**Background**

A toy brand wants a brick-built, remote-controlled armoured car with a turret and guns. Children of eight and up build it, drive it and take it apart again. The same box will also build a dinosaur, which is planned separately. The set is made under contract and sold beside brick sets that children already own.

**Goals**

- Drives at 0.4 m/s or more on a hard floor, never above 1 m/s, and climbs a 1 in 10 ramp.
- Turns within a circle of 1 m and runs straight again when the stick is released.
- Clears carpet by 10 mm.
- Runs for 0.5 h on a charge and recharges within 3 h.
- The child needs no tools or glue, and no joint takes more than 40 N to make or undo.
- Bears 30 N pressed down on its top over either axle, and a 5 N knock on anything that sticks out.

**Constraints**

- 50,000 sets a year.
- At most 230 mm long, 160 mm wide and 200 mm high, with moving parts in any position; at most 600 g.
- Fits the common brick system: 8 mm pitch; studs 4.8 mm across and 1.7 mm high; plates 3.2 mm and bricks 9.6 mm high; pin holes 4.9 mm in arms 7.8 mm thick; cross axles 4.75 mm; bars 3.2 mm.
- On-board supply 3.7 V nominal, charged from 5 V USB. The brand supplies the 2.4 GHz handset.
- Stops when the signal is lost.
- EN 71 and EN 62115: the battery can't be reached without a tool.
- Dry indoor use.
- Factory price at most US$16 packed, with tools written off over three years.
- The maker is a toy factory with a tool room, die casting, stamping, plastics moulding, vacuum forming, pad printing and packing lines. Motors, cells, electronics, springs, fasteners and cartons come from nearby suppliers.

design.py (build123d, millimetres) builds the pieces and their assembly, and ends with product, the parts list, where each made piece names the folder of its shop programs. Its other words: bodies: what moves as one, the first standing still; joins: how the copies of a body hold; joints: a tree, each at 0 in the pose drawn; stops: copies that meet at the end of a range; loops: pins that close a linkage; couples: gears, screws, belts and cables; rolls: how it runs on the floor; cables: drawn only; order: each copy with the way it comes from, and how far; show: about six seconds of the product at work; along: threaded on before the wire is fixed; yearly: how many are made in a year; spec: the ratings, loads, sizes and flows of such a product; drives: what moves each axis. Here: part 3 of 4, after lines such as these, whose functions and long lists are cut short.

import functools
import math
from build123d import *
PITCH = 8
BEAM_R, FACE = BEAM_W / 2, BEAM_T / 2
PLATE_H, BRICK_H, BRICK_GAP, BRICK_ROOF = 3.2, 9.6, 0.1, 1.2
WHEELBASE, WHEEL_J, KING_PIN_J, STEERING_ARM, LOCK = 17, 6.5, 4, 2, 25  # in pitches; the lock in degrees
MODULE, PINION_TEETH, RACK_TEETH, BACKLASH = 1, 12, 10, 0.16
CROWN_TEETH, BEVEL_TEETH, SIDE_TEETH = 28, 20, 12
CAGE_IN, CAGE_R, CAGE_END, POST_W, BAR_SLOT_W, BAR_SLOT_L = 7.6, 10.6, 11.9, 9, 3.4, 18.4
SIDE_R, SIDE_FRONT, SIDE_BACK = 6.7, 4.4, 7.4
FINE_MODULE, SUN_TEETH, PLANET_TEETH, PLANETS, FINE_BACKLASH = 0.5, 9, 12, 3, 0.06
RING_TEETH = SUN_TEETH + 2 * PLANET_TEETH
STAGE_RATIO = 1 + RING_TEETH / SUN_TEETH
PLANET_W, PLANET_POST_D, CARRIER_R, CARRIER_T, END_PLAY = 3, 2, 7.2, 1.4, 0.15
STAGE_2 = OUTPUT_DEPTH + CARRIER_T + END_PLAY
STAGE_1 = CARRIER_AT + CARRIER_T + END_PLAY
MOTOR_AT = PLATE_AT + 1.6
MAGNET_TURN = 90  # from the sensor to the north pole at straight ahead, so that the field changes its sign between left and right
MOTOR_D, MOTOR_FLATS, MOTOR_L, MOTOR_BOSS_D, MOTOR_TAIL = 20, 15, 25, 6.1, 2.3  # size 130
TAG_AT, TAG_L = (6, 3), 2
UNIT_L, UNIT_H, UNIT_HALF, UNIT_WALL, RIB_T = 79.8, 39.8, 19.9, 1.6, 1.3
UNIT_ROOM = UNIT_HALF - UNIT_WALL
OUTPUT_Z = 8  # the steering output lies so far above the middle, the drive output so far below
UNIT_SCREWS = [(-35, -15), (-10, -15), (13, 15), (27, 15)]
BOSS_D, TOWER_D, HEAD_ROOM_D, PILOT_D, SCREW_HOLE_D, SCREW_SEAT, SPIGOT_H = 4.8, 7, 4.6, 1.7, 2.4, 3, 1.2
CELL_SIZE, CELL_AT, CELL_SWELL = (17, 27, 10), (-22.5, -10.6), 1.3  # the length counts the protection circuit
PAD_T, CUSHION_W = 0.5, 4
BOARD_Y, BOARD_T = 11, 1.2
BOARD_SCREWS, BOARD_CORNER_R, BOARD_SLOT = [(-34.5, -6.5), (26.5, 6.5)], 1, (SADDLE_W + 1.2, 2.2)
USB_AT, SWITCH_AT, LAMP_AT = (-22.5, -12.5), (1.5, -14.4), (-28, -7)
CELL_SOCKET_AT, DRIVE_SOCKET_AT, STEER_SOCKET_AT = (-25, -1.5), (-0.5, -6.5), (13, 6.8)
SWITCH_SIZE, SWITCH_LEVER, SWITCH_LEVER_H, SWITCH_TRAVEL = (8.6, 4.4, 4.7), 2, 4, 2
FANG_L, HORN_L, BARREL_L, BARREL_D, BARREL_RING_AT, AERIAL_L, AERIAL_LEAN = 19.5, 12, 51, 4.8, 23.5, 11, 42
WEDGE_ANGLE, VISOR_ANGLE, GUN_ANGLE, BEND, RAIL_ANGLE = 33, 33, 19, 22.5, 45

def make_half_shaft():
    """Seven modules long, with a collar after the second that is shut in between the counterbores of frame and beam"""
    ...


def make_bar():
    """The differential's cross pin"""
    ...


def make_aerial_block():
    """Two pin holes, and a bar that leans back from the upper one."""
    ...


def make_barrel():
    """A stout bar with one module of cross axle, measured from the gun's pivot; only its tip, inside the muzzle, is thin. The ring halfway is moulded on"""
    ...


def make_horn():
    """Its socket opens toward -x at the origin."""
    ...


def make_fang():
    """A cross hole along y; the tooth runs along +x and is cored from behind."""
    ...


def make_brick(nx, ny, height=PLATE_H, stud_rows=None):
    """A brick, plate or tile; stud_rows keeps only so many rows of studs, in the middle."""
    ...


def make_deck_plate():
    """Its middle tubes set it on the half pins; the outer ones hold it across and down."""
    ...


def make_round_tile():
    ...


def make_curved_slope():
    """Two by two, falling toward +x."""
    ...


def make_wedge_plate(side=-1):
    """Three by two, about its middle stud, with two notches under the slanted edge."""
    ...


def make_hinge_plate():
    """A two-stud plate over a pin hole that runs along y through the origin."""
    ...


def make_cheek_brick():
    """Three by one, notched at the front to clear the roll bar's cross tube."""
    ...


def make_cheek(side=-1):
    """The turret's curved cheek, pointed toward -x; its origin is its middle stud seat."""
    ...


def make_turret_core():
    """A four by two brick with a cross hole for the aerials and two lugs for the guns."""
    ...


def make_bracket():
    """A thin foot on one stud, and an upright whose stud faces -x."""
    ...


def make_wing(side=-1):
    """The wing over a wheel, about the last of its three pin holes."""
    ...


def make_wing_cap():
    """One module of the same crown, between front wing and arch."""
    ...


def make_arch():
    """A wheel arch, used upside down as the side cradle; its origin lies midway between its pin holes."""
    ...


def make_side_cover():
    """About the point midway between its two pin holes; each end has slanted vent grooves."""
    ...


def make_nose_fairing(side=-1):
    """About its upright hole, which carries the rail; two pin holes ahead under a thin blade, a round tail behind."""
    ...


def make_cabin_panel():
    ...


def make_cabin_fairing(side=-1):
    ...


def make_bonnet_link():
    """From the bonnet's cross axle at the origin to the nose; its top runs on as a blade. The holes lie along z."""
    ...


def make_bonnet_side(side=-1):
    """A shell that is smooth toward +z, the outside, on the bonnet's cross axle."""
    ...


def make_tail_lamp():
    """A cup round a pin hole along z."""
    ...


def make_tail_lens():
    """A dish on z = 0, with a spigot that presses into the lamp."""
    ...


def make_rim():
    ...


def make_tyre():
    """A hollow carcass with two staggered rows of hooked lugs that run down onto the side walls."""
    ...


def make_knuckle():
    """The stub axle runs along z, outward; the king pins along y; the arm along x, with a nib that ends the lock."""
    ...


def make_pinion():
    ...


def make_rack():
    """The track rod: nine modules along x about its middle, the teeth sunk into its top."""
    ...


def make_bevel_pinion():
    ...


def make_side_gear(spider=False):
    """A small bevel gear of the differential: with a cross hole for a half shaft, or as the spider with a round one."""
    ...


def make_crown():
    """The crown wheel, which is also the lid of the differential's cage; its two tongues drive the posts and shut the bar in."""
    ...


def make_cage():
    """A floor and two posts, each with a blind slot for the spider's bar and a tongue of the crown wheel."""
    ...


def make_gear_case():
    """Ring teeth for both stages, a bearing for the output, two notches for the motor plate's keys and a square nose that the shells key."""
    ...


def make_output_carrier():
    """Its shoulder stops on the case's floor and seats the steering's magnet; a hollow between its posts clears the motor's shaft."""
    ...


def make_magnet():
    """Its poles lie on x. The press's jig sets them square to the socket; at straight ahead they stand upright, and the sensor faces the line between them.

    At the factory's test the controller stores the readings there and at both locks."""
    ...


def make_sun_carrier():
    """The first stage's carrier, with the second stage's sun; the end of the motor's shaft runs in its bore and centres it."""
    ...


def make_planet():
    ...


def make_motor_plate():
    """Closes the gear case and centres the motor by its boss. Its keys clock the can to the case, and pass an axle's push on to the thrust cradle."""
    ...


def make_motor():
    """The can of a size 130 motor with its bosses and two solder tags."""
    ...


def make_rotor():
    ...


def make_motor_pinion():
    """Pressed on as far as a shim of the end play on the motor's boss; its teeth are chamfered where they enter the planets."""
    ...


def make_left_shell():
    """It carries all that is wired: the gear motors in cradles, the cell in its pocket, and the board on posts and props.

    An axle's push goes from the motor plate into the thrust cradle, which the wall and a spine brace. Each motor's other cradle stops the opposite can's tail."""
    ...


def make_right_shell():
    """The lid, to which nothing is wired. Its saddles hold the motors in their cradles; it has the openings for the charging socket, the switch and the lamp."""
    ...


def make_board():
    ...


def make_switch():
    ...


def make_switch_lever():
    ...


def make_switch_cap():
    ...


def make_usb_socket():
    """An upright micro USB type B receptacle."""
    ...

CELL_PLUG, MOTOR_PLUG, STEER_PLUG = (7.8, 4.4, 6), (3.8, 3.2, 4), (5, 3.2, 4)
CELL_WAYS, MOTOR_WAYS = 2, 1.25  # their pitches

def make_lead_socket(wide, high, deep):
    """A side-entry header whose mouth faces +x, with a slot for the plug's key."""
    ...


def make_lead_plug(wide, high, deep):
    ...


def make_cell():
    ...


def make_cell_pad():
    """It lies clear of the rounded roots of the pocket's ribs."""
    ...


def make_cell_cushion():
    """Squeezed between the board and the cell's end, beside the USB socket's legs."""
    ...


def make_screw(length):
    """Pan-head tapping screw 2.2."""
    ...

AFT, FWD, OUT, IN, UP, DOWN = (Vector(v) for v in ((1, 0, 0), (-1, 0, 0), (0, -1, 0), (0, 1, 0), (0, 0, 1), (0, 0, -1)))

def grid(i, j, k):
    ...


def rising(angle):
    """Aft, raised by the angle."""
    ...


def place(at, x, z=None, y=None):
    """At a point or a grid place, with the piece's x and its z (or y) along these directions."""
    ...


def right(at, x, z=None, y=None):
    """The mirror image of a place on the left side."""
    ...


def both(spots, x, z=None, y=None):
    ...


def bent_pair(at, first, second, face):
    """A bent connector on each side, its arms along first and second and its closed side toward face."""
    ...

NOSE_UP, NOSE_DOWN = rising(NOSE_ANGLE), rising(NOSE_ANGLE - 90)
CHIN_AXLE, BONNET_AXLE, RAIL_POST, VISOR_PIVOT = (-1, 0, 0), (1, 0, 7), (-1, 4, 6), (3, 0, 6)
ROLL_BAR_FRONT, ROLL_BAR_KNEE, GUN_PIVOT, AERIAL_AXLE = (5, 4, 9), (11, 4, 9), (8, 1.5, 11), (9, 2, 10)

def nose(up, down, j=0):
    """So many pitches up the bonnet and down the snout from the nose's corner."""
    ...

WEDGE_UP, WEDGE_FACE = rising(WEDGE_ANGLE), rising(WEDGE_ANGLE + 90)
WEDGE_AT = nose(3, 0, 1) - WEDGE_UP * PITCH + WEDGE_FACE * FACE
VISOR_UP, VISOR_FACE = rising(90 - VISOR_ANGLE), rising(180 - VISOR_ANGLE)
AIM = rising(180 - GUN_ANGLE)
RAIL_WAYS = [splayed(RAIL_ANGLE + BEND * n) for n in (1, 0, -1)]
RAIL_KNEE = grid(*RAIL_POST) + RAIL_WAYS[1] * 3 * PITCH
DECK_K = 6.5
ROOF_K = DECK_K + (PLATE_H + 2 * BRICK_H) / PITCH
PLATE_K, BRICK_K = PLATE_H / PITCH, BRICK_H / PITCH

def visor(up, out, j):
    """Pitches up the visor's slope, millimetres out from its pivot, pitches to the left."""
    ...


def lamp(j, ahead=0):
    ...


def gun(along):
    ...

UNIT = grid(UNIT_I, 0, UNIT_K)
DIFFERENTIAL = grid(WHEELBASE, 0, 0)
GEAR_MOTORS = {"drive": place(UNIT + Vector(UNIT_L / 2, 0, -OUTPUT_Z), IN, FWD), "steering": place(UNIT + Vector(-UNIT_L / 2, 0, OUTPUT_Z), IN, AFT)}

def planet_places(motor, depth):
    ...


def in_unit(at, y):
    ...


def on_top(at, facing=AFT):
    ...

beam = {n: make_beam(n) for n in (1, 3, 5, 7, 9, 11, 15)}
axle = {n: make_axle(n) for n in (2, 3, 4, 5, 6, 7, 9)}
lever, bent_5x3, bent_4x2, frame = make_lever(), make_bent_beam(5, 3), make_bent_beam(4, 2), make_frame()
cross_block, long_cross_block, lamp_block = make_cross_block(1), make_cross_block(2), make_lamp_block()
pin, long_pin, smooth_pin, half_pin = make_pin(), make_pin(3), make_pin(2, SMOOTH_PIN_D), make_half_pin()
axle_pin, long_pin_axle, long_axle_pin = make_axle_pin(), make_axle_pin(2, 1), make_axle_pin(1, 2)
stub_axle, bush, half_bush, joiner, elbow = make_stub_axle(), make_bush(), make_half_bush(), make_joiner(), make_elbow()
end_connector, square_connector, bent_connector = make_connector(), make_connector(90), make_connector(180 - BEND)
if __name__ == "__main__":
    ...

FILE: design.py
    aerial_block, barrel, horn, fang = make_aerial_block(), make_barrel(), make_horn(), make_fang()
    square_tile, round_tile, visor_tile = make_brick(1, 1, stud_rows=0), make_round_tile(), make_brick(4, 3, stud_rows=1)
    plate_2x1, plate_4x2, brick_4x2, brick_6x2 = make_brick(2, 1), make_brick(4, 2), make_brick(4, 2, BRICK_H), make_brick(6, 2, BRICK_H)
    curved_slope, hinge_plate, cheek_brick, bracket = make_curved_slope(), make_hinge_plate(), make_cheek_brick(), make_bracket()
    left_wing, right_wing, wing_cap, arch, side_cover = make_wing(-1), make_wing(1), make_wing_cap(), make_arch(), make_side_cover()
    cabin_panel, bonnet_link, tail_lamp, tail_lens = make_cabin_panel(), make_bonnet_link(), make_tail_lamp(), make_tail_lens()
    rim, tyre, knuckle, side_gear = make_rim(), make_tyre(), make_knuckle(), make_side_gear()
    gear_case, output_carrier, sun_carrier, planet = make_gear_case(), make_output_carrier(), make_sun_carrier(), make_planet()
    motor_plate, motor, rotor, motor_pinion = make_motor_plate(), make_motor(), make_rotor(), make_motor_pinion()
    half_shaft, shell_screw, board_screw = make_half_shaft(), make_screw(9.5), make_screw(6.5)
    wheel_spots = [(0, WHEEL_J, 0), (WHEELBASE, WHEEL_J, 0)]

    assembly = Compound(children=[
        # Power unit
        Location(UNIT) * make_left_shell(),  # Left shell-1
        Location(UNIT) * make_right_shell(),  # Right shell-1
        *[place(in_unit(at, SCREW_SEAT), AFT, IN) * shell_screw for at in UNIT_SCREWS],  # Shell screw
        *[m * gear_case for m in GEAR_MOTORS.values()],  # Gear case
        *[m * output_carrier for m in GEAR_MOTORS.values()],  # Output carrier
        GEAR_MOTORS["steering"] * Rot(0, 0, MAGNET_TURN) * make_magnet(),  # Steering magnet-1
        *[m * sun_carrier for m in GEAR_MOTORS.values()],  # Sun carrier
        *[p * planet for m in GEAR_MOTORS.values() for depth in (STAGE_2, STAGE_1) for p in planet_places(m, depth)],  # Planet
        *[m * motor_plate for m in GEAR_MOTORS.values()],  # Motor plate
        *[m * motor for m in GEAR_MOTORS.values()],  # Motor
        *[m * rotor for m in GEAR_MOTORS.values()],  # Rotor
        *[m * motor_pinion for m in GEAR_MOTORS.values()],  # Motor pinion
        Location(in_unit(CELL_AT, PAD_T / 2 - UNIT_ROOM)) * make_cell_pad(),  # Cell pad-1
        Location(in_unit(CELL_AT, BOARD_Y) + UP * (CELL_SIZE[2] / 2 - 0.5)) * make_cell_cushion(),  # Cell cushion-1
        Location(in_unit(CELL_AT, PAD_T + CELL_SIZE[1] / 2 - UNIT_ROOM)) * make_cell(),  # Cell-1
        place(UNIT + IN * BOARD_Y, AFT, IN) * make_board(),  # Board-1
        *[on_top(at) * board_screw for at in BOARD_SCREWS],  # Board screw
        on_top(USB_AT) * make_usb_socket(),  # USB socket-1
        on_top(SWITCH_AT) * make_switch(),  # Switch-1
        on_top(SWITCH_AT) * Pos(SWITCH_TRAVEL / 2) * make_switch_lever(),  # Switch lever-1
        on_top(SWITCH_AT) * Pos(SWITCH_TRAVEL / 2) * make_switch_cap(),  # Switch cap-1
        on_top(CELL_SOCKET_AT) * make_lead_socket(*CELL_PLUG),  # Cell socket-1
        on_top(CELL_SOCKET_AT) * make_lead_plug(*CELL_PLUG),  # Cell plug-1
        on_top(DRIVE_SOCKET_AT, FWD) * make_lead_socket(*MOTOR_PLUG),  # Motor socket-1
        on_top(DRIVE_SOCKET_AT, FWD) * make_lead_plug(*MOTOR_PLUG),  # Motor plug-1
        on_top(STEER_SOCKET_AT) * make_lead_socket(*STEER_PLUG),  # Steering socket-1
        on_top(STEER_SOCKET_AT) * make_lead_plug(*STEER_PLUG),  # Steering plug-1

        # Wheels: front left, front right, rear left, rear right
        *[place(grid(i, s * j, k), AFT, OUT) * tyre for i, j, k in wheel_spots for s in (1, -1)],  # Tyre
        *[place(grid(i, s * j, k), AFT * s, OUT * s) * rim for i, j, k in wheel_spots for s in (1, -1)],  # Rim
        *[p * half_bush for p in both([(i, j + 0.75, k) for i, j, k in wheel_spots], AFT, OUT)],  # Brown half bush
        *[p * half_bush for p in both([(i, j - 1.75, k) for i, j, k in wheel_spots], AFT, OUT)],  # Grey half bush
        *[p * stub_axle for p in both([(0, KING_PIN_J, 0)], OUT, UP)],  # Stub axle

        # Rear axle
        Location(DIFFERENTIAL) * frame,  # Frame-1
        *[p * half_shaft for p in both([(WHEELBASE, 1, 0)], OUT, UP)],  # Grey axle 7
        place(DIFFERENTIAL, UP, OUT) * make_cage(),  # Cage-1
        place(DIFFERENTIAL, UP, OUT) * make_crown(),  # Crown wheel-1
        *[p * side_gear for p in both([DIFFERENTIAL], UP, OUT)],  # Side gear
        place(DIFFERENTIAL, AFT, UP) * Rot(0, 0, 180 / SIDE_TEETH) * make_side_gear(spider=True),  # Spider-1
        place(DIFFERENTIAL, UP, OUT) * make_bar(),  # Spider bar-1
        place(DIFFERENTIAL, UP, FWD) * make_bevel_pinion(),  # Bevel pinion-1
        place((13, 0, 0), AFT, UP) * axle[3],  # Grey axle 3-1

        # Front axle and steering
        *[p * knuckle for p in both([(0, KING_PIN_J, 0)], AFT, OUT)],  # Knuckle
        *[p * smooth_pin for p in both([(STEERING_ARM, KING_PIN_J, 0)], UP, AFT)],  # Smooth pin
        place((STEERING_ARM, 0, 1), IN, UP) * make_rack(),  # Rack-1
        place((STEERING_ARM, 0, 2), DOWN, AFT) * make_pinion(),  # Pinion-1
        place((1, 0, 2), AFT, UP) * axle[4],  # Grey axle 4-1
        place((3, 0, 2), AFT, UP) * bush,  # Grey bush-1
        place((1, 0, 3), DOWN, AFT) * cross_block,  # Black cross block-1
        place((1, 2, 3), IN, UP) * axle[5],  # Black axle 5-1
        *[place((0, KING_PIN_J, k), IN, UP) * beam[9] for k in (-1, 1)],  # Black beam 9
        *[p * cross_block for p in both([(-1, 1, 0)], AFT, UP)],  # Black cross block
        *[p * long_cross_block for p in both([(0, 2, 0)], AFT, OUT)],  # Black long cross block
        *[p * long_pin for p in both([(0, 1, -1)], UP, AFT)],  # Blue long pin
        *[p * axle[3] for p in both([(0, 2, -1)], UP, AFT)],  # Grey axle 3
        *[p * bent_5x3 for p in both([(3, 1, 0)], UP, y=FWD)],  # Black bent beam 5x3
        *[p * pin for p in both([(1, 1, 0), (2, 1, 0)], OUT, AFT)],  # Black pin

        # Side frames, from the inner layer out
        *[p * beam[5] for p in both([(1, 1, 2), (18, 2, 4)], UP, OUT)],  # Black beam 5
        *[p * bent_5x3 for p in both([(1, 2, 5)], FWD, y=DOWN)],  # Tan bent beam 5x3
        *[p * beam[11] for p in both([(2, 2, 4)], AFT, OUT)],  # Black beam 11
        *[p * bent_4x2 for p in both([(3, 2, 5)], AFT, y=UP)],  # Black bent beam 4x2
        *[p * bent_5x3 for p in both([(19, 2, 3)], FWD, y=UP) + both([(17, 2, 4)], UP, y=FWD) + both([(13, 3, 0)], AFT, y=UP)],  # Black bent beam 5x3
        *[p * beam[15] for p in both([(3, 3, 3), (2, 3, 5)], AFT, OUT)],  # Black beam 15
        *[p * beam[9] for p in both([(11, 3, 4)], AFT, OUT)],  # Black beam 9
        *[p * beam[3] for p in both([(17, 3, 5)], AFT, OUT) + both([(6, 4, 3), (12, 4, 3)], UP, OUT)],  # Black beam 3
        *[p * bent_4x2 for p in both([(1, 3, 4)], UP, y=AFT) + both([(19, 3, 3)], DOWN, y=FWD)],  # Black bent beam 4x2
        *[p * cross_block for p in both([(4, 3, 4)], FWD, OUT)],  # Grey cross block
        *[p * beam[7] for p in both([(7, 5, 5)], AFT, OUT)],  # Blue beam 7
        *[p * beam[5] for p in both([(7, 5, 3)], AFT, OUT)],  # Blue beam 5
        *[p * beam[1] for p in both([(3, 2, 3), (6, 3, 4), (9, 3, 2), (7, 4, 3), (10, 4, 3), (9, 4, 5), (6, 5, 2), (12, 5, 2)], AFT, OUT)],  # Black spacer
        *[p * pin for p in both([(1, 1, 5), (2, 2, 4), (11, 2, 4), (16, 2, 4), (17, 2, 4), (18, 2, 4), (19, 2, 4), (3, 2, 5), (17, 2, 5), (18, 2, 5), (19, 2, 5)], OUT, AFT)],  # Black pin
        *[p * pin for p in both([(4, 2, 3), (8, 2, 3), (13, 2, 3), (15, 2, 3), (17, 2, 3), (6, 3, 3), (12, 3, 3), (13, 2, 0), (13, 2, 2), (15, 2, 0)], OUT, AFT)],  # Black pin
        *[p * long_pin for p in both([(3, 1, 4), (3, 1, 3), (6, 2, 4), (12, 2, 4), (18, 1, 3), (19, 1, 3), (7, 3, 3), (10, 3, 3)], OUT, AFT)],  # Black long pin
        *[p * long_pin for p in both([(1, 1, 4), (5, 2, 5), (6, 3, 5), (9, 3, 5), (12, 3, 5)], OUT, AFT)],  # Blue long pin
        *[p * axle_pin for p in both([(19, 2, 0)], OUT, AFT)],  # Blue axle pin

        # Sills under the side cradles
        *[p * bent_5x3 for p in both([(10, 4, 2)], FWD, y=DOWN)],  # Tan bent beam 5x3
        *[p * lever for p in both([(7, 3, 1)], UP, OUT)],  # Black lever
        *[p * lever for p in both([(7, 4, 1)], FWD, OUT)],  # White lever
        *[p * axle[2] for p in both([(7, 3, 1)], OUT, UP) + both([(12, 4, 0)], AFT, UP)],  # Red axle 2
        *[p * cross_block for p in both([(9, 3, 0)], AFT, OUT) + both([(13, 4, 0)], DOWN, OUT)],  # Tan cross block
        *[p * long_cross_block for p in both([(12, 4, 0)], UP, OUT)],  # Grey long cross block
        *[p * beam[1] for p in both([(13, 3, -1)], AFT, OUT)],  # Brown spacer
        *[p * pin for p in both([(10, 3, 0)], OUT, UP)],  # Tan pin
        *[p * long_pin for p in both([(7, 2, 2), (9, 2, 2), (13, 2, -1), (6, 4, 2), (12, 4, 2)], OUT, AFT)],  # Blue long pin

        # Wings, cradles and side covers
        place((4, 4, 5), AFT, UP) * left_wing,  # Tan left wing-1
        right((4, 4, 5), AFT, UP) * right_wing,  # Tan right wing-1
        place((14, 4, 5), FWD, UP) * right_wing,  # Brown right wing-1
        right((14, 4, 5), FWD, UP) * left_wing,  # Brown left wing-1
        *[place((5, 4 * s, 5), AFT * s, UP) * wing_cap for s in (1, -1)],  # Wing cap
        *[place((9, 6 * s, 2), AFT * s, UP) * arch for s in (1, -1)],  # Arch
        *[place((9, 6 * s, 5), AFT * s, UP) * side_cover for s in (1, -1)],  # Side cover
        *[p * pin for p in both([(2, 3, 5)], OUT, AFT)],  # Blue pin
        *[p * pin for p in both([(4, 3, 5), (14, 3, 5), (16, 3, 5), (8, 5, 5), (10, 5, 5)], OUT, AFT)],  # Black pin

        # Nose
        place(nose(0, 0), NOSE_UP, y=NOSE_DOWN) * bent_5x3,  # Brown bent beam 5x3-1
        *[p * beam[5] for p in both([nose(0, 0, 1)], NOSE_DOWN, OUT)],  # Brown beam 5
        place(nose(0, 6), -NOSE_DOWN, y=NOSE_UP) * bent_4x2,  # Black bent beam 4x2
        place(grid(*CHIN_AXLE) + OUT * PITCH, IN, UP) * axle[3],  # Grey axle 3
        *[place(nose(up, down, 1), IN, AFT) * long_pin for up, down in ((0, 0), (0, 2), (3, 0), (4, 0))],  # Blue long pin
        place(nose(0, 4, 1), IN, AFT) * long_pin,  # Black long pin
        place(nose(0, 3, 2), IN, NOSE_UP) * axle[5],  # Grey axle 5-1
        *[p * fang for p in both([nose(0, 3, 2)], NOSE_DOWN, -NOSE_UP)],  # Fang
        *[p * long_axle_pin for p in both([nose(0, 1, 1)], OUT, UP)],  # Black long axle pin
        *[p * beam[1] for p in both([nose(0, 1, 2)], AFT, OUT)],  # White spacer
        *[p * lamp_block for p in both([nose(0, 1, 3)], UP, FWD)],  # Lamp block
        *[p * half_pin for p in both([lamp(2.5), lamp(3.5)], FWD, UP)],  # White half pin
        *[p * round_tile for p in both([lamp(2.5, PITCH / 2)], UP, FWD)],  # Yellow lamp
        *[p * square_tile for p in both([lamp(3.5, PITCH / 2)], UP, FWD)],  # Red lamp
        place(RAIL_POST[:2] + (5,), AFT, UP) * make_nose_fairing(-1),  # Left nose fairing-1
        right(RAIL_POST[:2] + (5,), AFT, UP) * make_nose_fairing(1),  # Right nose fairing-1
        *[p * pin for p in both([(-3, 2, 5), (-2, 2, 5)], OUT, AFT)],  # Black pin

        # Bonnet
        *[p * hinge_plate for p in both([nose(3, 0, 1)], WEDGE_UP, WEDGE_FACE)],  # Hinge plate
        place(WEDGE_AT, WEDGE_UP, WEDGE_FACE) * make_wedge_plate(-1),  # Left wedge plate-1
        right(WEDGE_AT, WEDGE_UP, WEDGE_FACE) * make_wedge_plate(1),  # Right wedge plate-1
        *[p * bonnet_link for p in both([grid(*BONNET_AXLE) + OUT * PITCH], AFT, y=UP)],  # Bonnet link
        place(grid(*BONNET_AXLE) + OUT * 2 * PITCH, AFT, y=UP) * make_bonnet_side(-1),  # Left bonnet side-1
        right(grid(*BONNET_AXLE) + OUT * 2 * PITCH, AFT, y=UP) * make_bonnet_side(1),  # Right bonnet side-1
        place(BONNET_AXLE, AFT, OUT) * beam[1],  # Black spacer
        place(grid(*BONNET_AXLE) + OUT * 3 * PITCH, IN, UP) * axle[7],  # White axle 7-1

        # Visors
        *[p * long_axle_pin for p in both([visor(0, 0, 2)], OUT, VISOR_FACE)],  # Black long axle pin
        *[p * cross_block for p in both([visor(0, 0, 3), visor(0, 0, 4)], VISOR_UP, VISOR_FACE)],  # Tan cross block
        *[p * half_pin for p in both([visor(1, 0, 3), visor(1, 0, 4)], VISOR_FACE, OUT)],  # Blue half pin
        *[p * plate_4x2 for p in both([visor(0.5, PITCH / 2, 2.5)], OUT, VISOR_FACE)],  # Tan plate 4x2
        *[p * visor_tile for p in both([visor(1, PITCH / 2 + PLATE_H, 2.5)], OUT, VISOR_FACE)],  # Visor tile

        # Side rails
        *[p * bent_connector for p in bent_pair(grid(*RAIL_POST), -RAIL_WAYS[0], RAIL_WAYS[1], UP) + bent_pair(RAIL_KNEE, -RAIL_WAYS[1], RAIL_WAYS[2], UP)],  # White bent connector
        *[p * pin for p in both([RAIL_POST[:2] + (5,)], UP, AFT)],  # Black pin
        *[p * axle[2] for p in both([grid(*RAIL_POST) + RAIL_WAYS[1] * PITCH], RAIL_WAYS[1], UP) + both([RAIL_KNEE + RAIL_WAYS[2] * PITCH], RAIL_WAYS[2], UP)],  # Red axle 2
        *[p * horn for p in both([RAIL_KNEE + RAIL_WAYS[2] * 1.5 * PITCH], RAIL_WAYS[2], UP)],  # Horn
        *[p * cross_block for p in both([(6, 5, 6)], DOWN, OUT)],  # Tan cross block
        *[p * axle[6] for p in both([(6, 5, 6), (12, 5, 6)], AFT, UP)],  # White axle 6
        *[p * joiner for p in both([(11.5, 5, 6)], AFT, UP)],  # Tan joiner
        *[p * elbow for p in both([(18, 5, 6)], FWD, y=IN)],  # Elbow
        *[p * bush for p in both([(18, 3, 6)], OUT, UP)],  # Grey bush
        place((18, 4, 6), IN, UP) * axle[9],  # White axle 9-1

        # Deck and cabin
        *[p * cross_block for p in both([(7, 2, 5), (11, 2, 5), (7, 4, 5)], AFT, UP) + both([(11, 4, 5)], FWD, UP)],  # Black cross block
        *[p * axle[3] for p in both([(7, 2, 5), (11, 2, 5)], OUT, UP)],  # Grey axle 3
        *[p * beam[9] for p in both([(5, 4, 6), (7, 2, 6)], AFT, UP)],  # Tan beam 9
        *[p * pin for p in both([(8, 2, 5), (12, 2, 5), (10, 4, 5), (12, 4, 6)], UP, AFT)],  # Black pin
        *[p * long_pin for p in both([(8, 4, 5)], UP, AFT)],  # Blue long pin
        *[p * half_pin for p in both([(7, 2, 6), (11, 2, 6), (15, 2, 6)], UP, AFT)],  # Blue half pin
        place((11, 0, DECK_K), AFT, UP) * make_deck_plate(),  # Deck plate-1
        *[place((i, 0, DECK_K + PLATE_K), OUT, UP) * brick_6x2 for i in (7, 9)],  # Tan brick 6x2
        *[place((8, j, ROOF_K - BRICK_K), AFT, UP) * brick_4x2 for j in (2, 0, -2)],  # Tan brick 4x2
        *[place((i, j, DECK_K + PLATE_K), AFT, UP) * curved_slope for i in (11, 15) for j in (2, 0, -2)],  # Brown curved slope
        *[place((8, 4 * s, 7), AFT * s, UP) * cabin_panel for s in (1, -1)],  # Cabin panel
        place((12, 4, 7), AFT, UP) * make_cabin_fairing(-1),  # Left cabin fairing-1
        right((12, 4, 7), AFT, UP) * make_cabin_fairing(1),  # Right cabin fairing-1
        *[p * axle[2] for p in both([(9, 4, 7)], AFT, UP)],  # Red axle 2

        # Roll bars
        place((5, 4, 7), IN, UP) * beam[9],  # Black beam 9
        *[p * long_pin_axle for p in both([(5, 4, 6)], UP, AFT)],  # Grey long pin axle
        *[p * square_connector for p in both([ROLL_BAR_FRONT], AFT, y=DOWN)],  # Square connector
        *[p * axle_pin for p in both([ROLL_BAR_FRONT], IN, UP)],  # Black axle pin
        *[p * end_connector for p in both([(5, 2, 9)], OUT, FWD)],  # Brown end connector
        *[p * axle[5] for p in both([(6, 4, 9)], AFT, UP) + both([grid(*ROLL_BAR_KNEE) + rising(-BEND) * PITCH], rising(-BEND), OUT)],  # White axle 5
        *[p * bush for p in both([(7, 4, 9)], AFT, UP)],  # Brown bush
        *[p * bent_connector for p in bent_pair(grid(*ROLL_BAR_KNEE), FWD, rising(-BEND), OUT)],  # Tan bent connector
        *[p * axle_pin for p in both([ROLL_BAR_KNEE], IN, AFT)],  # Blue axle pin
        *[p * joiner for p in both([(11, 2.5, 9)], OUT, UP)],  # Brown joiner
        place((11, 2, 9), IN, UP) * axle[5],  # White axle 5

        # Turret
        *[place((5, j, 7), UP, AFT) * axle_pin for j in (1, 0, -1)],  # Blue axle pin
        *[place((5, j, 9), DOWN, FWD) * end_connector for j in (1, 0, -1)],  # Brown end connector
        *[place((5, j, 9), FWD, UP) * half_pin for j in (2, 1, 0, -1, -2)],  # Blue half pin
        *[place(grid(4.5, 0, 9.5) + FWD * PLATE_H * n, UP, FWD) * plate_2x1 for n in (0, 1)],  # Brown plate 2x1
        *[p * curved_slope for p in both([(4.5, 1.5, 9.5)], OUT, FWD)],  # Brown curved slope
        *[p * cheek_brick for p in both([(6.5, 2.5, ROOF_K)], AFT, UP)],  # Cheek brick
        place((6.5, 2.5, ROOF_K + BRICK_K), AFT, UP) * make_cheek(-1),  # Left cheek-1
        right((6.5, 2.5, ROOF_K + BRICK_K), AFT, UP) * make_cheek(1),  # Right cheek-1
        place((8, 0, ROOF_K), AFT, UP) * make_turret_core(),  # Turret core-1
        place((10, 0, ROOF_K + BRICK_K), AFT, UP) * make_brick(2, 2),  # Tan plate 2x2-1
        place((10, 0, ROOF_K + BRICK_K + PLATE_K), AFT, UP) * curved_slope,  # Tan curved slope-1
        *[p * bracket for p in both([(9.5, 2.5, ROOF_K)], AFT, UP)],  # Bracket
        *[p * aerial_block for p in both([AERIAL_AXLE], UP, y=AFT)],  # Aerial block
        *[p * axle_pin for p in both([AERIAL_AXLE], IN, UP)],  # Tan axle pin
        *[p * half_bush for p in both([grid(*AERIAL_AXLE) + IN * 0.75 * PITCH], AFT, OUT)],  # Grey half bush
        *[p * pin for p in both([gun(0) + IN * PITCH], OUT, AFT)],  # Gun pin
        *[p * end_connector for p in both([gun(0)], AIM, OUT)],  # Gun mount
        *[p * barrel for p in both([gun(0)], AIM, OUT)],  # Barrel
        *[p * pin for p in both([gun(BARREL_L - PITCH / 2)], AIM, y=OUT)],  # Muzzle

        # Tail
        *[p * long_cross_block for p in both([(20, 1, 3)], FWD, OUT)],  # Black long cross block
        *[place((20, 5, k), IN, UP) * beam[11] for k in (4, 5)],  # Black beam 11
        *[p * long_pin_axle for p in both([(20, 1, 5)], DOWN, AFT)],  # Grey long pin axle
        *[p * pin for p in both([(20, 4, 4)], UP, AFT)],  # Black pin
        *[p * cross_block for p in both([(17, 3, 8)], DOWN, OUT) + both([(18, 3, 8)], DOWN, AFT)],  # Dark grey cross block
        *[p * pin for p in both([(17, 2, 7)], OUT, AFT)],  # Blue pin
        *[p * axle_pin for p in both([(18, 2, 8)], OUT, AFT)],  # Blue axle pin
        *[p * pin for p in both([(18, 3, 7)], AFT, UP)],  # Black pin
        *[p * tail_lamp for p in both([(19, 3, 7)], UP, AFT)],  # Tail lamp
        *[p * tail_lens for p in both([grid(19, 3, 7) + AFT * FACE], UP, AFT)],  # Tail lens

        # Outer bearings of the rear axle, close behind the wheels
        *[p * beam[5] for p in both([(WHEELBASE - 3, 4, 0)], AFT, OUT)],  # Black beam 5
        *[p * pin for p in both([(WHEELBASE - 3, 3, 0), (WHEELBASE - 1, 3, 0)], OUT, AFT)],  # Black pin
    ])

# ======== The product

TAN, BROWN, BLACK, WHITE, BLUE, RED = "#dcc391 plastic", "#a5501c plastic", "#1b1b1d plastic", "#ececec plastic", "#0b62d8 plastic", "#c8170f plastic"
GREY, DARK_GREY, LIGHT_GREY, YELLOW, ORANGE = "#808184 plastic", "#5c5e61 plastic", "#c9cacc plastic", "#f2dc12 plastic", "#f07818 plastic"
ABS, POM, NYLON = "ABS", "acetal (POM)", "PA6"

# Each mould, its material, and the names and colours in which it is run
MOULDS = {
    "beam_1": (ABS, {"Black spacer": BLACK, "Brown spacer": BROWN, "White spacer": WHITE}),
    "beam_3": (ABS, {"Black beam 3": BLACK}),
    "beam_5": (ABS, {"Black beam 5": BLACK, "Brown beam 5": BROWN, "Blue beam 5": BLUE}),
    "beam_7": (ABS, {"Blue beam 7": BLUE}),
    "beam_9": (ABS, {"Black beam 9": BLACK, "Tan beam 9": TAN}),
    "beam_11": (ABS, {"Black beam 11": BLACK}),
    "beam_15": (ABS, {"Black beam 15": BLACK}),
    "lever": (ABS, {"Black lever": BLACK, "White lever": WHITE}),
    "bent_beam_5x3": (ABS, {"Black bent beam 5x3": BLACK, "Tan bent beam 5x3": TAN, "Brown bent beam 5x3": BROWN}),
    "bent_beam_4x2": (ABS, {"Black bent beam 4x2": BLACK}),
    "frame": (ABS, {"Frame": GREY}),
    "cross_block": (ABS, {"Black cross block": BLACK, "Tan cross block": TAN, "Grey cross block": GREY, "Dark grey cross block": DARK_GREY}),
    "long_cross_block": (ABS, {"Black long cross block": BLACK, "Grey long cross block": GREY}),
    "lamp_block": (ABS, {"Lamp block": WHITE}),
    "pin": (POM, {"Black pin": BLACK, "Blue pin": BLUE, "Tan pin": TAN, "Gun pin": BLACK, "Muzzle": BLACK}),
    "long_pin": (POM, {"Blue long pin": BLUE, "Black long pin": BLACK}),
    "smooth_pin": (POM, {"Smooth pin": LIGHT_GREY}),
    "axle_pin": (POM, {"Blue axle pin": BLUE, "Black axle pin": BLACK, "Tan axle pin": TAN}),
    "long_pin_axle": (POM, {"Grey long pin axle": GREY}),
    "long_axle_pin": (POM, {"Black long axle pin": BLACK}),
    "half_pin": (POM, {"Blue half pin": BLUE, "White half pin": WHITE}),
    "axle_2": (POM, {"Red axle 2": RED}),
    "axle_3": (POM, {"Grey axle 3": LIGHT_GREY}),
    "axle_4": (POM, {"Grey axle 4": LIGHT_GREY}),
    "axle_5": (POM, {"Black axle 5": BLACK, "Grey axle 5": LIGHT_GREY, "White axle 5": WHITE}),
    "axle_6": (POM, {"White axle 6": WHITE}),
    "axle_7": (POM, {"White axle 7": WHITE}),
    "half_shaft": (POM, {"Grey axle 7": LIGHT_GREY}),
    "axle_9": (POM, {"White axle 9": WHITE}),
    "stub_axle": (POM, {"Stub axle": LIGHT_GREY}),
    "bush": (ABS, {"Grey bush": GREY, "Brown bush": BROWN}),
    "half_bush": (ABS, {"Brown half bush": BROWN, "Grey half bush": GREY}),
    "bar": (POM, {"Spider bar": WHITE}),
    "end_connector": (ABS, {"Brown end connector": BROWN, "Gun mount": TAN}),
    "square_connector": (ABS, {"Square connector": TAN}),
    "bent_connector": (ABS, {"White bent connector": WHITE, "Tan bent connector": TAN}),
    "joiner": (ABS, {"Tan joiner": TAN, "Brown joiner": BROWN}),
    "elbow": (ABS, {"Elbow": WHITE}),
    "aerial_block": (ABS, {"Aerial block": WHITE}),
    "barrel": (POM, {"Barrel": WHITE}),
    "horn": (ABS, {"Horn": TAN}),
    "fang": (ABS, {"Fang": TAN}),
    "square_tile": ("PC", {"Red lamp": RED}),
    "round_tile": (ABS, {"Yellow lamp": YELLOW}),
    "plate_2x1": (ABS, {"Brown plate 2x1": BROWN}),
    "plate_2x2": (ABS, {"Tan plate 2x2": TAN}),
    "plate_4x2": (ABS, {"Tan plate 4x2": TAN}),
    "visor_tile": (ABS, {"Visor tile": BROWN}),
    "deck_plate": (ABS, {"Deck plate": TAN}),
    "brick_4x2": (ABS, {"Tan brick 4x2": TAN}),
    "brick_6x2": (ABS, {"Tan brick 6x2": TAN}),
    "curved_slope": (ABS, {"Brown curved slope": BROWN, "Tan curved slope": TAN}),
    "hinge_plate": (ABS, {"Hinge plate": TAN}),
    "left_wedge_plate": (ABS, {"Left wedge plate": TAN}),
    "right_wedge_plate": (ABS, {"Right wedge plate": TAN}),
    "cheek_brick": (ABS, {"Cheek brick": TAN}),
    "left_cheek": (ABS, {"Left cheek": TAN}),
    "right_cheek": (ABS, {"Right cheek": TAN}),
    "turret_core": (ABS, {"Turret core": BROWN}),
    "bracket": (ABS, {"Bracket": TAN}),
    "left_wing": (ABS, {"Tan left wing": TAN, "Brown left wing": BROWN}),
    "right_wing": (ABS, {"Tan right wing": TAN, "Brown right wing": BROWN}),
    "wing_cap": (ABS, {"Wing cap": TAN}),
    "arch": (ABS, {"Arch": TAN}),
    "side_cover": (ABS, {"Side cover": DARK_GREY}),
    "left_nose_fairing": (ABS, {"Left nose fairing": TAN}),
    "right_nose_fairing": (ABS, {"Right nose fairing": TAN}),
    "cabin_panel": (ABS, {"Cabin panel": BROWN}),
    "left_cabin_fairing": (ABS, {"Left cabin fairing": BROWN}),
    "right_cabin_fairing": (ABS, {"Right cabin fairing": BROWN}),
    "bonnet_link": (ABS, {"Bonnet link": BROWN}),
    "left_bonnet_side": (ABS, {"Left bonnet side": BROWN}),
    "right_bonnet_side": (ABS, {"Right bonnet side": BROWN}),
    "tail_lamp": (ABS, {"Tail lamp": BLACK}),
    "tail_lens": ("PC", {"Tail lens": RED}),
    "rim": (ABS, {"Rim": LIGHT_GREY}),
    "tyre": ("TPE", {"Tyre": "#262628 rubber"}),
    "knuckle": (ABS, {"Knuckle": BLACK}),
    "rack": (ABS, {"Rack": BLACK}),
    "pinion": (POM, {"Pinion": BLACK}),
    "bevel_pinion": (POM, {"Bevel pinion": TAN}),
    "crown": (NYLON, {"Crown wheel": DARK_GREY}),
    "cage": (NYLON, {"Cage": DARK_GREY}),
    "side_gear": (POM, {"Side gear": TAN}),
    "spider": (NYLON, {"Spider": TAN}),
    "gear_case": (POM, {"Gear case": WHITE}),
    "output_carrier": (POM, {"Output carrier": ORANGE}),
    "sun_carrier": (POM, {"Sun carrier": WHITE}),
    "planet": (NYLON, {"Planet": YELLOW}),
    "motor_plate": (POM, {"Motor plate": WHITE}),
    "left_shell": (ABS, {"Left shell": GREY}),
    "right_shell": (ABS, {"Right shell": GREY}),
    "switch_cap": (ABS, {"Switch cap": ORANGE}),
}
MOTOR_NAME = "130 DC motor 3.7 V 9000 rpm, 4 mN m and 1.1 A stalled, shaft 2 x 38, with suppression capacitor"
SWITCH_NAME = "slide switch OS102011MS2Q 12 V 0.1 A with detents"

PIECES = {
    **{name: {"folder": folder, "material": material, "finish": finish} for folder, (material, names) in MOULDS.items() for name, finish in names.items()},
    "Board": {"folder": "board", "material": "FR4", "finish": "green"},
    "Steering magnet": {"bought": "bonded NdFeB ring magnet 14 x 9 x 3, magnetised across its diameter", "material": "NdFeB", "finish": BLACK, "grams": 1.6},
    "Motor": {"bought": MOTOR_NAME, "material": "steel", "finish": "zinc steel", "grams": 11},
    "Rotor": {"bought": MOTOR_NAME, "material": "steel", "finish": "copper", "grams": 6},
    "Motor pinion": {"bought": "brass motor pinion module 0.5, 9 teeth, pressure angle 20, bore 1.98", "material": "brass", "finish": "brass", "grams": 0.3},
    "Cell": {"bought": "lithium polymer cell 101725, 3.7 V 350 mAh 10 C, 10 x 17 x 27 with protection circuit and thermistor", "material": "lithium polymer", "finish": "aluminium", "grams": 8.5},
    "Cell pad": {"bought": "double-sided foam tape 16 x 9 x 0.5", "material": "foam", "finish": BLACK, "grams": 0.02},
    "Cell cushion": {"bought": "self-adhesive EVA foam strip 15 x 4 x 2.5", "material": "foam", "finish": BLACK, "grams": 0.02},
    "Cell socket": {"bought": "JST PH header 3 ways 2 A, side entry", "material": NYLON, "finish": WHITE, "grams": 0.3},
    "Cell plug": {"bought": "JST PH plug 3 ways 2 A", "material": NYLON, "finish": WHITE, "grams": 0.2},
    "Motor socket": {"bought": "JST GH header 2 ways 1 A, side entry", "material": NYLON, "finish": WHITE, "grams": 0.1},
    "Motor plug": {"bought": "JST GH plug 2 ways 1 A", "material": NYLON, "finish": WHITE, "grams": 0.05},
    "Steering socket": {"bought": "JST GH header 3 ways 1 A, side entry", "material": NYLON, "finish": WHITE, "grams": 0.12},
    "Steering plug": {"bought": "JST GH plug 3 ways 1 A, the middle one empty", "material": NYLON, "finish": WHITE, "grams": 0.06},
    "USB socket": {"bought": "micro USB type B socket 5 V 1 A, upright", "material": "steel", "finish": "chrome", "grams": 0.3},
    "Switch": {"bought": SWITCH_NAME, "material": "steel", "finish": "chrome", "grams": 0.3},
    "Switch lever": {"bought": SWITCH_NAME, "material": NYLON, "finish": BLACK, "grams": 0.03},
    "Shell screw": {"bought": "TAPPING 2.2x9.5"},
    "Board screw": {"bought": "TAPPING 2.2x6.5"},
}


def copies(name, *numbers):
    return [f"{name}-{n}" for n in numbers]


def hinge(name, on, at, axis, **more):
    """A hinge that moves the body of the same name."""
    return {"name": name, "type": "hinge", "on": on, "moves": name, "at": tuple(at), "axis": tuple(axis), **more}


def couple(follows, drive, ratio, follower, driver, **more):
    return {"follows": follows, "drive": drive, "ratio": ratio, "between": [follower, driver], **more}


def wheel(n):
    return [f"{name}-{n}" for name in ("Tyre", "Rim", "Brown half bush", "Grey half bush")]


SIDES = {"left": 1, "right": 2}
FINAL_RATIO = CROWN_TEETH / BEVEL_TEETH
STEERING_RATIO = math.degrees(STEERING_ARM * PITCH * math.sin(math.radians(LOCK)) / (MODULE * PINION_TEETH / 2)) / LOCK
GUN_RANGE = [-21.7, 94.2]  # from the turret's front to the aerial

# Visors, lamp blocks, aerials and front rails sit on single friction pins and could be turned by hand; they count as chassis
BODIES = {
    "chassis": [],
    "differential": ["Cage-1", "Crown wheel-1", "Spider bar-1"],
    "spider": ["Spider-1"],
    "drive shaft": ["Output carrier-1", "Grey axle 3-1", "Bevel pinion-1"],
    "steering shaft": ["Output carrier-2", "Steering magnet-1", "Grey axle 4-1", "Grey bush-1", "Pinion-1"],
    "rack": ["Rack-1"],
    "switch": ["Switch lever-1", "Switch cap-1"],
}
JOINTS = [
    hinge("differential", "chassis", DIFFERENTIAL, OUT),
    hinge("drive shaft", "chassis", grid(14, 0, 0), AFT),
    hinge("spider", "differential", DIFFERENTIAL + UP * SIDE_BACK, UP),
    hinge("steering shaft", "chassis", grid(STEERING_ARM, 0, 2), AFT),
    {"name": "switch", "type": "slide", "on": "chassis", "moves": "switch", "at": tuple(on_top(SWITCH_AT).position), "axis": tuple(AFT),
     "range": [-SWITCH_TRAVEL, 0], "holds_by": ["Switch-1", "Switch lever-1"]},
]
for side, n in SIDES.items():
    s = 3 - 2 * n
    BODIES[f"{side} knuckle"] = [f"Knuckle-{n}", f"Smooth pin-{n}"]
    BODIES[f"{side} front wheel"] = [*wheel(n), f"Stub axle-{n}"]
    BODIES[f"{side} rear wheel"] = [*wheel(n + 2), f"Grey axle 7-{n}", f"Side gear-{n}"]
    BODIES[f"{side} gun"] = [f"{name}-{n}" for name in ("Gun mount", "Barrel", "Muzzle")]
    JOINTS += [
        hinge(f"{side} knuckle", "chassis", grid(0, s * KING_PIN_J, 0), UP, range=[-LOCK, LOCK]),
        hinge(f"{side} front wheel", f"{side} knuckle", grid(0, s * KING_PIN_J, 0), OUT),
        hinge(f"{side} rear wheel", "differential", DIFFERENTIAL + OUT * s * CAGE_IN, OUT),
        hinge(f"{side} gun", "chassis", grid(GUN_PIVOT[0], s * GUN_PIVOT[1], GUN_PIVOT[2]), IN, range=GUN_RANGE, holds_by=[f"Gun pin-{n}", f"Gun mount-{n}"]),
    ]
JOINTS.append(hinge("rack", "left knuckle", grid(STEERING_ARM, KING_PIN_J, 1), UP))
COUPLES = [
    couple("drive shaft", "differential", FINAL_RATIO, "Bevel pinion-1", "Crown wheel-1"),
    couple("spider", "left rear wheel", -1, "Spider-1", "Side gear-1"),
    couple("right rear wheel", "spider", 1, "Side gear-2", "Spider-1"),
    # The rack's stroke goes with the sine of the lock; its ratio is taken as even, which is under 1 degree out at the pinion
    couple("steering shaft", "left knuckle", STEERING_RATIO, "Pinion-1", "Rack-1"),
]

# Each gear motor has two planetary stages, counted here from the output back to the rotor
for n, (name, at) in enumerate(GEAR_MOTORS.items(), 1):
    stages = [(f"{name} shaft", f"{name} carrier", [f"Sun carrier-{n}"], STAGE_2), (f"{name} carrier", f"{name} rotor", [f"Motor pinion-{n}", f"Rotor-{n}"], STAGE_1)]
    for stage, (carrier, sun, sun_copies, depth) in enumerate(stages):
        first = PLANETS * (2 * (n - 1) + stage) + 1
        BODIES[sun] = sun_copies
        JOINTS.append(hinge(sun, "chassis", (at * Pos(0, 0, depth + PLANET_W)).position, AFT))
        COUPLES.append(couple(sun, carrier, STAGE_RATIO, sun_copies[0], f"Planet-{first}", planet=True))
        for number, post in enumerate(planet_places(at, depth + PLANET_W / 2), first):
            BODIES[f"planet {number}"] = [f"Planet-{number}"]
            JOINTS.append(hinge(f"planet {number}", carrier, post.position, AFT))
            COUPLES.append(couple(f"planet {number}", carrier, -RING_TEETH / PLANET_TEETH, f"Planet-{number}", f"Gear case-{n}", planet=True))

# A motor stalls at 4 mN m and 1.1 A on its own 3.4 ohms; bridge, shunt, transistor and cell add 1.3, which leaves 0.8 A and 2.9 mN m.
# After the gearing: 2.3 N of push and 0.8 m/s at the tyres.
# The steering is a servo, with no spring to hold against: standing tyres ask 18 N mm at the king pins, 0.13 A, and only while they are being turned.
# Its bridge chops at 0.45 A, which is 63 N mm there and 0.7 W in the winding.
MOTOR_OHMS, SUPPLY_OHMS, MESH_EFFICIENCY = 3.4, 1.3, 0.88
MOTOR_STALL, MOTOR_SPEED = 0.004 * MOTOR_OHMS / (MOTOR_OHMS + SUPPLY_OHMS), 9000 * 6  # N m, degrees a second
MOTOR_RATED, STEERING_LIMIT = 0.004 / 1.1 * 0.27, 0.004 / 1.1 * 0.45  # N m at the lasting current, and at the chopped one


def drive(joint, motor, last_ratio, most):
    ratio = STAGE_RATIO ** 2 * last_ratio
    gain = ratio * MESH_EFFICIENCY ** 3
    return {"joint": joint, "by": [f"Motor-{motor}", f"Rotor-{motor}"], "rated": round(MOTOR_RATED * gain, 3), "peak": round(most * gain, 3), "speed": round(MOTOR_SPEED / ratio)}


LEAD_D = 0.8


def lead(colour, *spots):
    """A wire in the power unit through spots of (x, y, z) about its middle, each with its direction."""
    return {"d": LEAD_D, "finish": f"{colour} plastic", "through": [["chassis", tuple(UNIT + Vector(at)), tuple(way)] for at, way in spots]}


# The leads rise through the board's notches and are plugged from above before the lid goes on. Each is one open bow, far from the seam and the spigots.
TAG_X = UNIT_L / 2 - MOTOR_AT - MOTOR_L - TAG_L
MOTOR_PLUG_Y, CELL_PLUG_Y = (BOARD_Y + BOARD_T + 0.5 + plug[1] / 2 for plug in (MOTOR_PLUG, CELL_PLUG))
MOTOR_PLUG_BACK, CELL_PLUG_BACK = (1.6 + plug[2] / 2 for plug in (MOTOR_PLUG, CELL_PLUG))
BOW_R = (MOTOR_PLUG_Y - TAG_AT[0]) / 2
LEADS = []
for s, colour in ((1, "red"), (-1, "black")):
    (x, z), tag_z = DRIVE_SOCKET_AT, -s * TAG_AT[1] - OUTPUT_Z
    way_z = z - s * MOTOR_WAYS / 2
    LEADS.append(lead(colour, ((TAG_X, TAG_AT[0], tag_z), FWD), ((TAG_X - BOW_R, TAG_AT[0] + BOW_R, (tag_z + way_z) / 2), IN),
                      ((TAG_X, MOTOR_PLUG_Y, way_z), AFT), ((x - MOTOR_PLUG_BACK, MOTOR_PLUG_Y, way_z), AFT)))
    x, z = STEER_SOCKET_AT
    back, way_z = x + MOTOR_PLUG_BACK, z + s * MOTOR_WAYS
    LEADS.append(lead(colour, ((-TAG_X, TAG_AT[0], s * TAG_AT[1] + OUTPUT_Z), AFT), ((back, TAG_AT[0], way_z), AFT),
                      ((back + BOW_R, TAG_AT[0] + BOW_R, way_z), IN), ((back, MOTOR_PLUG_Y, way_z), FWD)))
for s, colour in ((-1, "red"), (0, "black"), (1, "white")):
    (x, z), cell_end, level = CELL_SOCKET_AT, CELL_AT[0] + CELL_SIZE[0] / 2, -8.2 - s * 0.9
    LEADS.append(lead(colour, ((cell_end, 7, level), AFT), ((cell_end + 2.6, 9.6, level), IN), ((cell_end + 2.6, BOARD_Y + 0.6, level), IN),
                      ((cell_end + 2.6 - s * 0.9, CELL_PLUG_Y, level + 3.3), UP), ((x + CELL_PLUG_BACK, CELL_PLUG_Y, z - s * CELL_WAYS), FWD)))

# Each pin and the pieces whose counterbores its lips catch in; each tyre's beads catch behind its rim's flanges
SNAPS = {
    "Tyre-1": ["Rim-1"], "Tyre-2": ["Rim-2"], "Tyre-3": ["Rim-3"], "Tyre-4": ["Rim-4"], "Smooth pin-1": ["Knuckle-1"], "Smooth pin-2": ["Knuckle-2"],
    "Blue long pin-1": ["Black beam 9-1", "Black beam 9-2"], "Blue long pin-2": ["Black beam 9-1", "Black beam 9-2"],
    "Black pin-1": ["Black long cross block-1", "Black bent beam 5x3-1"], "Black pin-2": ["Black long cross block-2", "Black bent beam 5x3-2"],
    "Black pin-3": ["Black long cross block-1", "Black bent beam 5x3-1"], "Black pin-4": ["Black long cross block-2", "Black bent beam 5x3-2"],
    "Black pin-5": ["Black beam 5-1", "Tan bent beam 5x3-1"], "Black pin-6": ["Black beam 5-2", "Tan bent beam 5x3-2"],
    "Black pin-7": ["Black beam 11-1", "Black bent beam 4x2-3"], "Black pin-8": ["Black beam 11-2", "Black bent beam 4x2-4"],
    "Black pin-9": ["Black beam 11-1", "Black beam 9-3"], "Black pin-10": ["Black beam 11-2", "Black beam 9-4"],
    "Black pin-11": ["Black bent beam 5x3-5", "Black beam 9-3"], "Black pin-12": ["Black bent beam 5x3-6", "Black beam 9-4"],
    "Black pin-13": ["Black bent beam 5x3-5", "Black beam 9-3"], "Black pin-14": ["Black bent beam 5x3-6", "Black beam 9-4"],
    "Black pin-15": ["Black beam 5-3", "Black beam 9-3"], "Black pin-16": ["Black beam 5-4", "Black beam 9-4"],
    "Black pin-17": ["Black bent beam 5x3-3", "Black beam 9-3"], "Black pin-18": ["Black bent beam 5x3-4", "Black beam 9-4"],
    "Black pin-19": ["Black bent beam 4x2-1", "Black beam 15-3"], "Black pin-20": ["Black bent beam 4x2-2", "Black beam 15-4"],
    "Black pin-21": ["Black bent beam 5x3-5", "Black beam 3-1"], "Black pin-22": ["Black bent beam 5x3-6", "Black beam 3-2"],
    "Black pin-23": ["Black beam 5-3", "Black beam 3-1"], "Black pin-24": ["Black beam 5-4", "Black beam 3-2"],
    "Black pin-25": ["Black bent beam 5x3-3", "Black beam 3-1"], "Black pin-26": ["Black bent beam 5x3-4", "Black beam 3-2"],
    "Black pin-27": ["Left shell-1", "Black beam 15-1"], "Black pin-28": ["Right shell-1", "Black beam 15-2"],
    "Black pin-29": ["Left shell-1", "Black beam 15-1"], "Black pin-30": ["Right shell-1", "Black beam 15-2"],
    "Black pin-31": ["Left shell-1", "Black beam 15-1"], "Black pin-32": ["Right shell-1", "Black beam 15-2"],
    "Black pin-33": ["Black bent beam 5x3-3", "Black beam 15-1"], "Black pin-34": ["Black bent beam 5x3-4", "Black beam 15-2"],
    "Black pin-35": ["Black bent beam 5x3-3", "Black beam 15-1"], "Black pin-36": ["Black bent beam 5x3-4", "Black beam 15-2"],
    "Black pin-37": ["Black beam 15-1", "Black beam 3-3"], "Black pin-38": ["Black beam 15-2", "Black beam 3-4"],
    "Black pin-39": ["Black beam 15-1", "Black beam 3-5"], "Black pin-40": ["Black beam 15-2", "Black beam 3-6"],
    "Black pin-41": ["Left shell-1", "Black bent beam 5x3-7"], "Black pin-42": ["Right shell-1", "Black bent beam 5x3-8"],
    "Black pin-43": ["Left shell-1", "Black bent beam 5x3-7"], "Black pin-44": ["Right shell-1", "Black bent beam 5x3-8"],
    "Black pin-45": ["Frame-1", "Black bent beam 5x3-7"], "Black pin-46": ["Frame-1", "Black bent beam 5x3-8"],
    "Black long pin-1": ["Black bent beam 5x3-1", "Grey cross block-1"], "Black long pin-2": ["Black bent beam 5x3-2", "Grey cross block-2"],
    "Black long pin-3": ["Black bent beam 5x3-1", "Black beam 15-1"], "Black long pin-4": ["Black bent beam 5x3-2", "Black beam 15-2"],
    "Black long pin-5": ["Black beam 11-1", "Black beam 3-3"], "Black long pin-6": ["Black beam 11-2", "Black beam 3-4"],
    "Black long pin-7": ["Black beam 11-1", "Black beam 3-5"], "Black long pin-8": ["Black beam 11-2", "Black beam 3-6"],
    "Black long pin-9": ["Black bent beam 4x2-5", "Black long cross block-3"], "Black long pin-10": ["Black bent beam 4x2-6", "Black long cross block-4"],
    "Black long pin-11": ["Black bent beam 4x2-5", "Black long cross block-3"], "Black long pin-12": ["Black bent beam 4x2-6", "Black long cross block-4"],
    "Black long pin-13": ["Black beam 15-1", "Blue beam 5-1"], "Black long pin-14": ["Black beam 15-2", "Blue beam 5-2"],
    "Black long pin-15": ["Black beam 15-1", "Blue beam 5-1"], "Black long pin-16": ["Black beam 15-2", "Blue beam 5-2"],
    "Blue long pin-3": ["Black beam 5-1", "Black bent beam 4x2-3"], "Blue long pin-4": ["Black beam 5-2", "Black bent beam 4x2-4"],
    "Blue long pin-5": ["Black bent beam 4x2-1", "Wing cap-1"], "Blue long pin-6": ["Black bent beam 4x2-2", "Wing cap-2"],
    "Blue long pin-7": ["Black beam 15-3", "Tan cross block-9"], "Blue long pin-8": ["Black beam 15-4", "Tan cross block-10"],
    "Blue long pin-9": ["Black beam 15-3", "Blue beam 7-1"], "Blue long pin-10": ["Black beam 15-4", "Blue beam 7-2"],
    "Blue long pin-11": ["Black beam 15-3", "Blue beam 7-1"], "Blue long pin-12": ["Black beam 15-4", "Blue beam 7-2"], "Blue axle pin-1": ["Frame-1"],
    "Blue axle pin-2": ["Frame-1"], "Tan pin-1": ["Tan bent beam 5x3-3", "Tan cross block-1"], "Tan pin-2": ["Tan bent beam 5x3-4", "Tan cross block-2"],
    "Blue long pin-13": ["Left shell-1", "Tan bent beam 5x3-3"], "Blue long pin-14": ["Right shell-1", "Tan bent beam 5x3-4"],
    "Blue long pin-15": ["Left shell-1", "Tan bent beam 5x3-3"], "Blue long pin-16": ["Right shell-1", "Tan bent beam 5x3-4"],
    "Blue long pin-17": ["Left shell-1", "Tan cross block-3"], "Blue long pin-18": ["Right shell-1", "Tan cross block-4"],
    "Blue long pin-19": ["Tan bent beam 5x3-3", "Arch-1"], "Blue long pin-20": ["Tan bent beam 5x3-4", "Arch-2"],
    "Blue long pin-21": ["Grey long cross block-1", "Arch-1"], "Blue long pin-22": ["Grey long cross block-2", "Arch-2"],
    "Blue pin-1": ["Black beam 15-3", "Tan left wing-1"], "Blue pin-2": ["Black beam 15-4", "Tan right wing-1"],
    "Black pin-47": ["Black beam 15-3", "Tan left wing-1"], "Black pin-48": ["Black beam 15-4", "Tan right wing-1"],
    "Black pin-49": ["Black beam 15-3", "Brown right wing-1"], "Black pin-50": ["Black beam 15-4", "Brown left wing-1"],
    "Black pin-51": ["Black beam 15-3", "Brown right wing-1"], "Black pin-52": ["Black beam 15-4", "Brown left wing-1"],
    "Black pin-53": ["Blue beam 7-1", "Side cover-1"], "Black pin-54": ["Blue beam 7-2", "Side cover-2"], "Black pin-55": ["Blue beam 7-1", "Side cover-1"],
    "Black pin-56": ["Blue beam 7-2", "Side cover-2"], "Blue long pin-23": ["Brown beam 5-1", "Brown beam 5-2"],
    "Blue long pin-24": ["Brown beam 5-1", "Brown beam 5-2"], "Blue long pin-25": ["Hinge plate-1", "Hinge plate-2"],
    "Blue long pin-26": ["Bonnet link-1", "Bonnet link-2"], "Black long pin-17": ["Brown beam 5-1", "Brown beam 5-2"], "White half pin-1": ["Lamp block-1"],
    "White half pin-2": ["Lamp block-2"], "White half pin-3": ["Lamp block-1"], "White half pin-4": ["Lamp block-2"],
    "Black pin-57": ["Tan bent beam 5x3-1", "Left nose fairing-1"], "Black pin-58": ["Tan bent beam 5x3-2", "Right nose fairing-1"],
    "Black pin-59": ["Tan bent beam 5x3-1", "Left nose fairing-1"], "Black pin-60": ["Tan bent beam 5x3-2", "Right nose fairing-1"],
    "Blue half pin-1": ["Tan cross block-5"], "Blue half pin-2": ["Tan cross block-6"], "Blue half pin-3": ["Tan cross block-7"],
    "Blue half pin-4": ["Tan cross block-8"], "Black pin-61": ["Left nose fairing-1", "White bent connector-1"],
    "Black pin-62": ["Right nose fairing-1", "White bent connector-2"], "Black pin-63": ["Black cross block-4", "Tan beam 9-3"],
    "Black pin-64": ["Black cross block-5", "Tan beam 9-4"], "Black pin-65": ["Black cross block-6", "Tan beam 9-3"],
    "Black pin-66": ["Black cross block-7", "Tan beam 9-4"], "Black pin-67": ["Black cross block-10", "Tan beam 9-1"],
    "Black pin-68": ["Black cross block-11", "Tan beam 9-2"], "Black pin-69": ["Tan beam 9-1", "Left cabin fairing-1"],
    "Black pin-70": ["Tan beam 9-2", "Right cabin fairing-1"], "Blue long pin-27": ["Black cross block-8", "Cabin panel-1"],
    "Blue long pin-28": ["Black cross block-9", "Cabin panel-2"], "Blue half pin-5": ["Tan beam 9-3"], "Blue half pin-6": ["Tan beam 9-4"],
    "Blue half pin-7": ["Tan beam 9-3"], "Blue half pin-8": ["Tan beam 9-4"], "Blue half pin-9": ["Tan beam 9-3"], "Blue half pin-10": ["Tan beam 9-4"],
    "Grey long pin axle-1": ["Tan beam 9-1"], "Grey long pin axle-2": ["Tan beam 9-2"], "Black axle pin-1": ["Square connector-1"],
    "Black axle pin-2": ["Square connector-2"], "Blue axle pin-3": ["Tan bent connector-1"], "Blue axle pin-4": ["Tan bent connector-2"],
    "Blue axle pin-5": ["Black beam 9-5"], "Blue axle pin-6": ["Black beam 9-5"], "Blue axle pin-7": ["Black beam 9-5"],
    "Blue half pin-11": ["Brown end connector-1"], "Blue half pin-12": ["Brown end connector-3"], "Blue half pin-13": ["Brown end connector-4"],
    "Blue half pin-14": ["Brown end connector-5"], "Blue half pin-15": ["Brown end connector-2"], "Gun pin-1": ["Turret core-1"],
    "Gun pin-2": ["Turret core-1"], "Grey long pin axle-3": ["Black beam 11-4"], "Grey long pin axle-4": ["Black beam 11-4"],
    "Black pin-71": ["Black beam 11-3", "Black beam 11-4"], "Black pin-72": ["Black beam 11-3", "Black beam 11-4"],
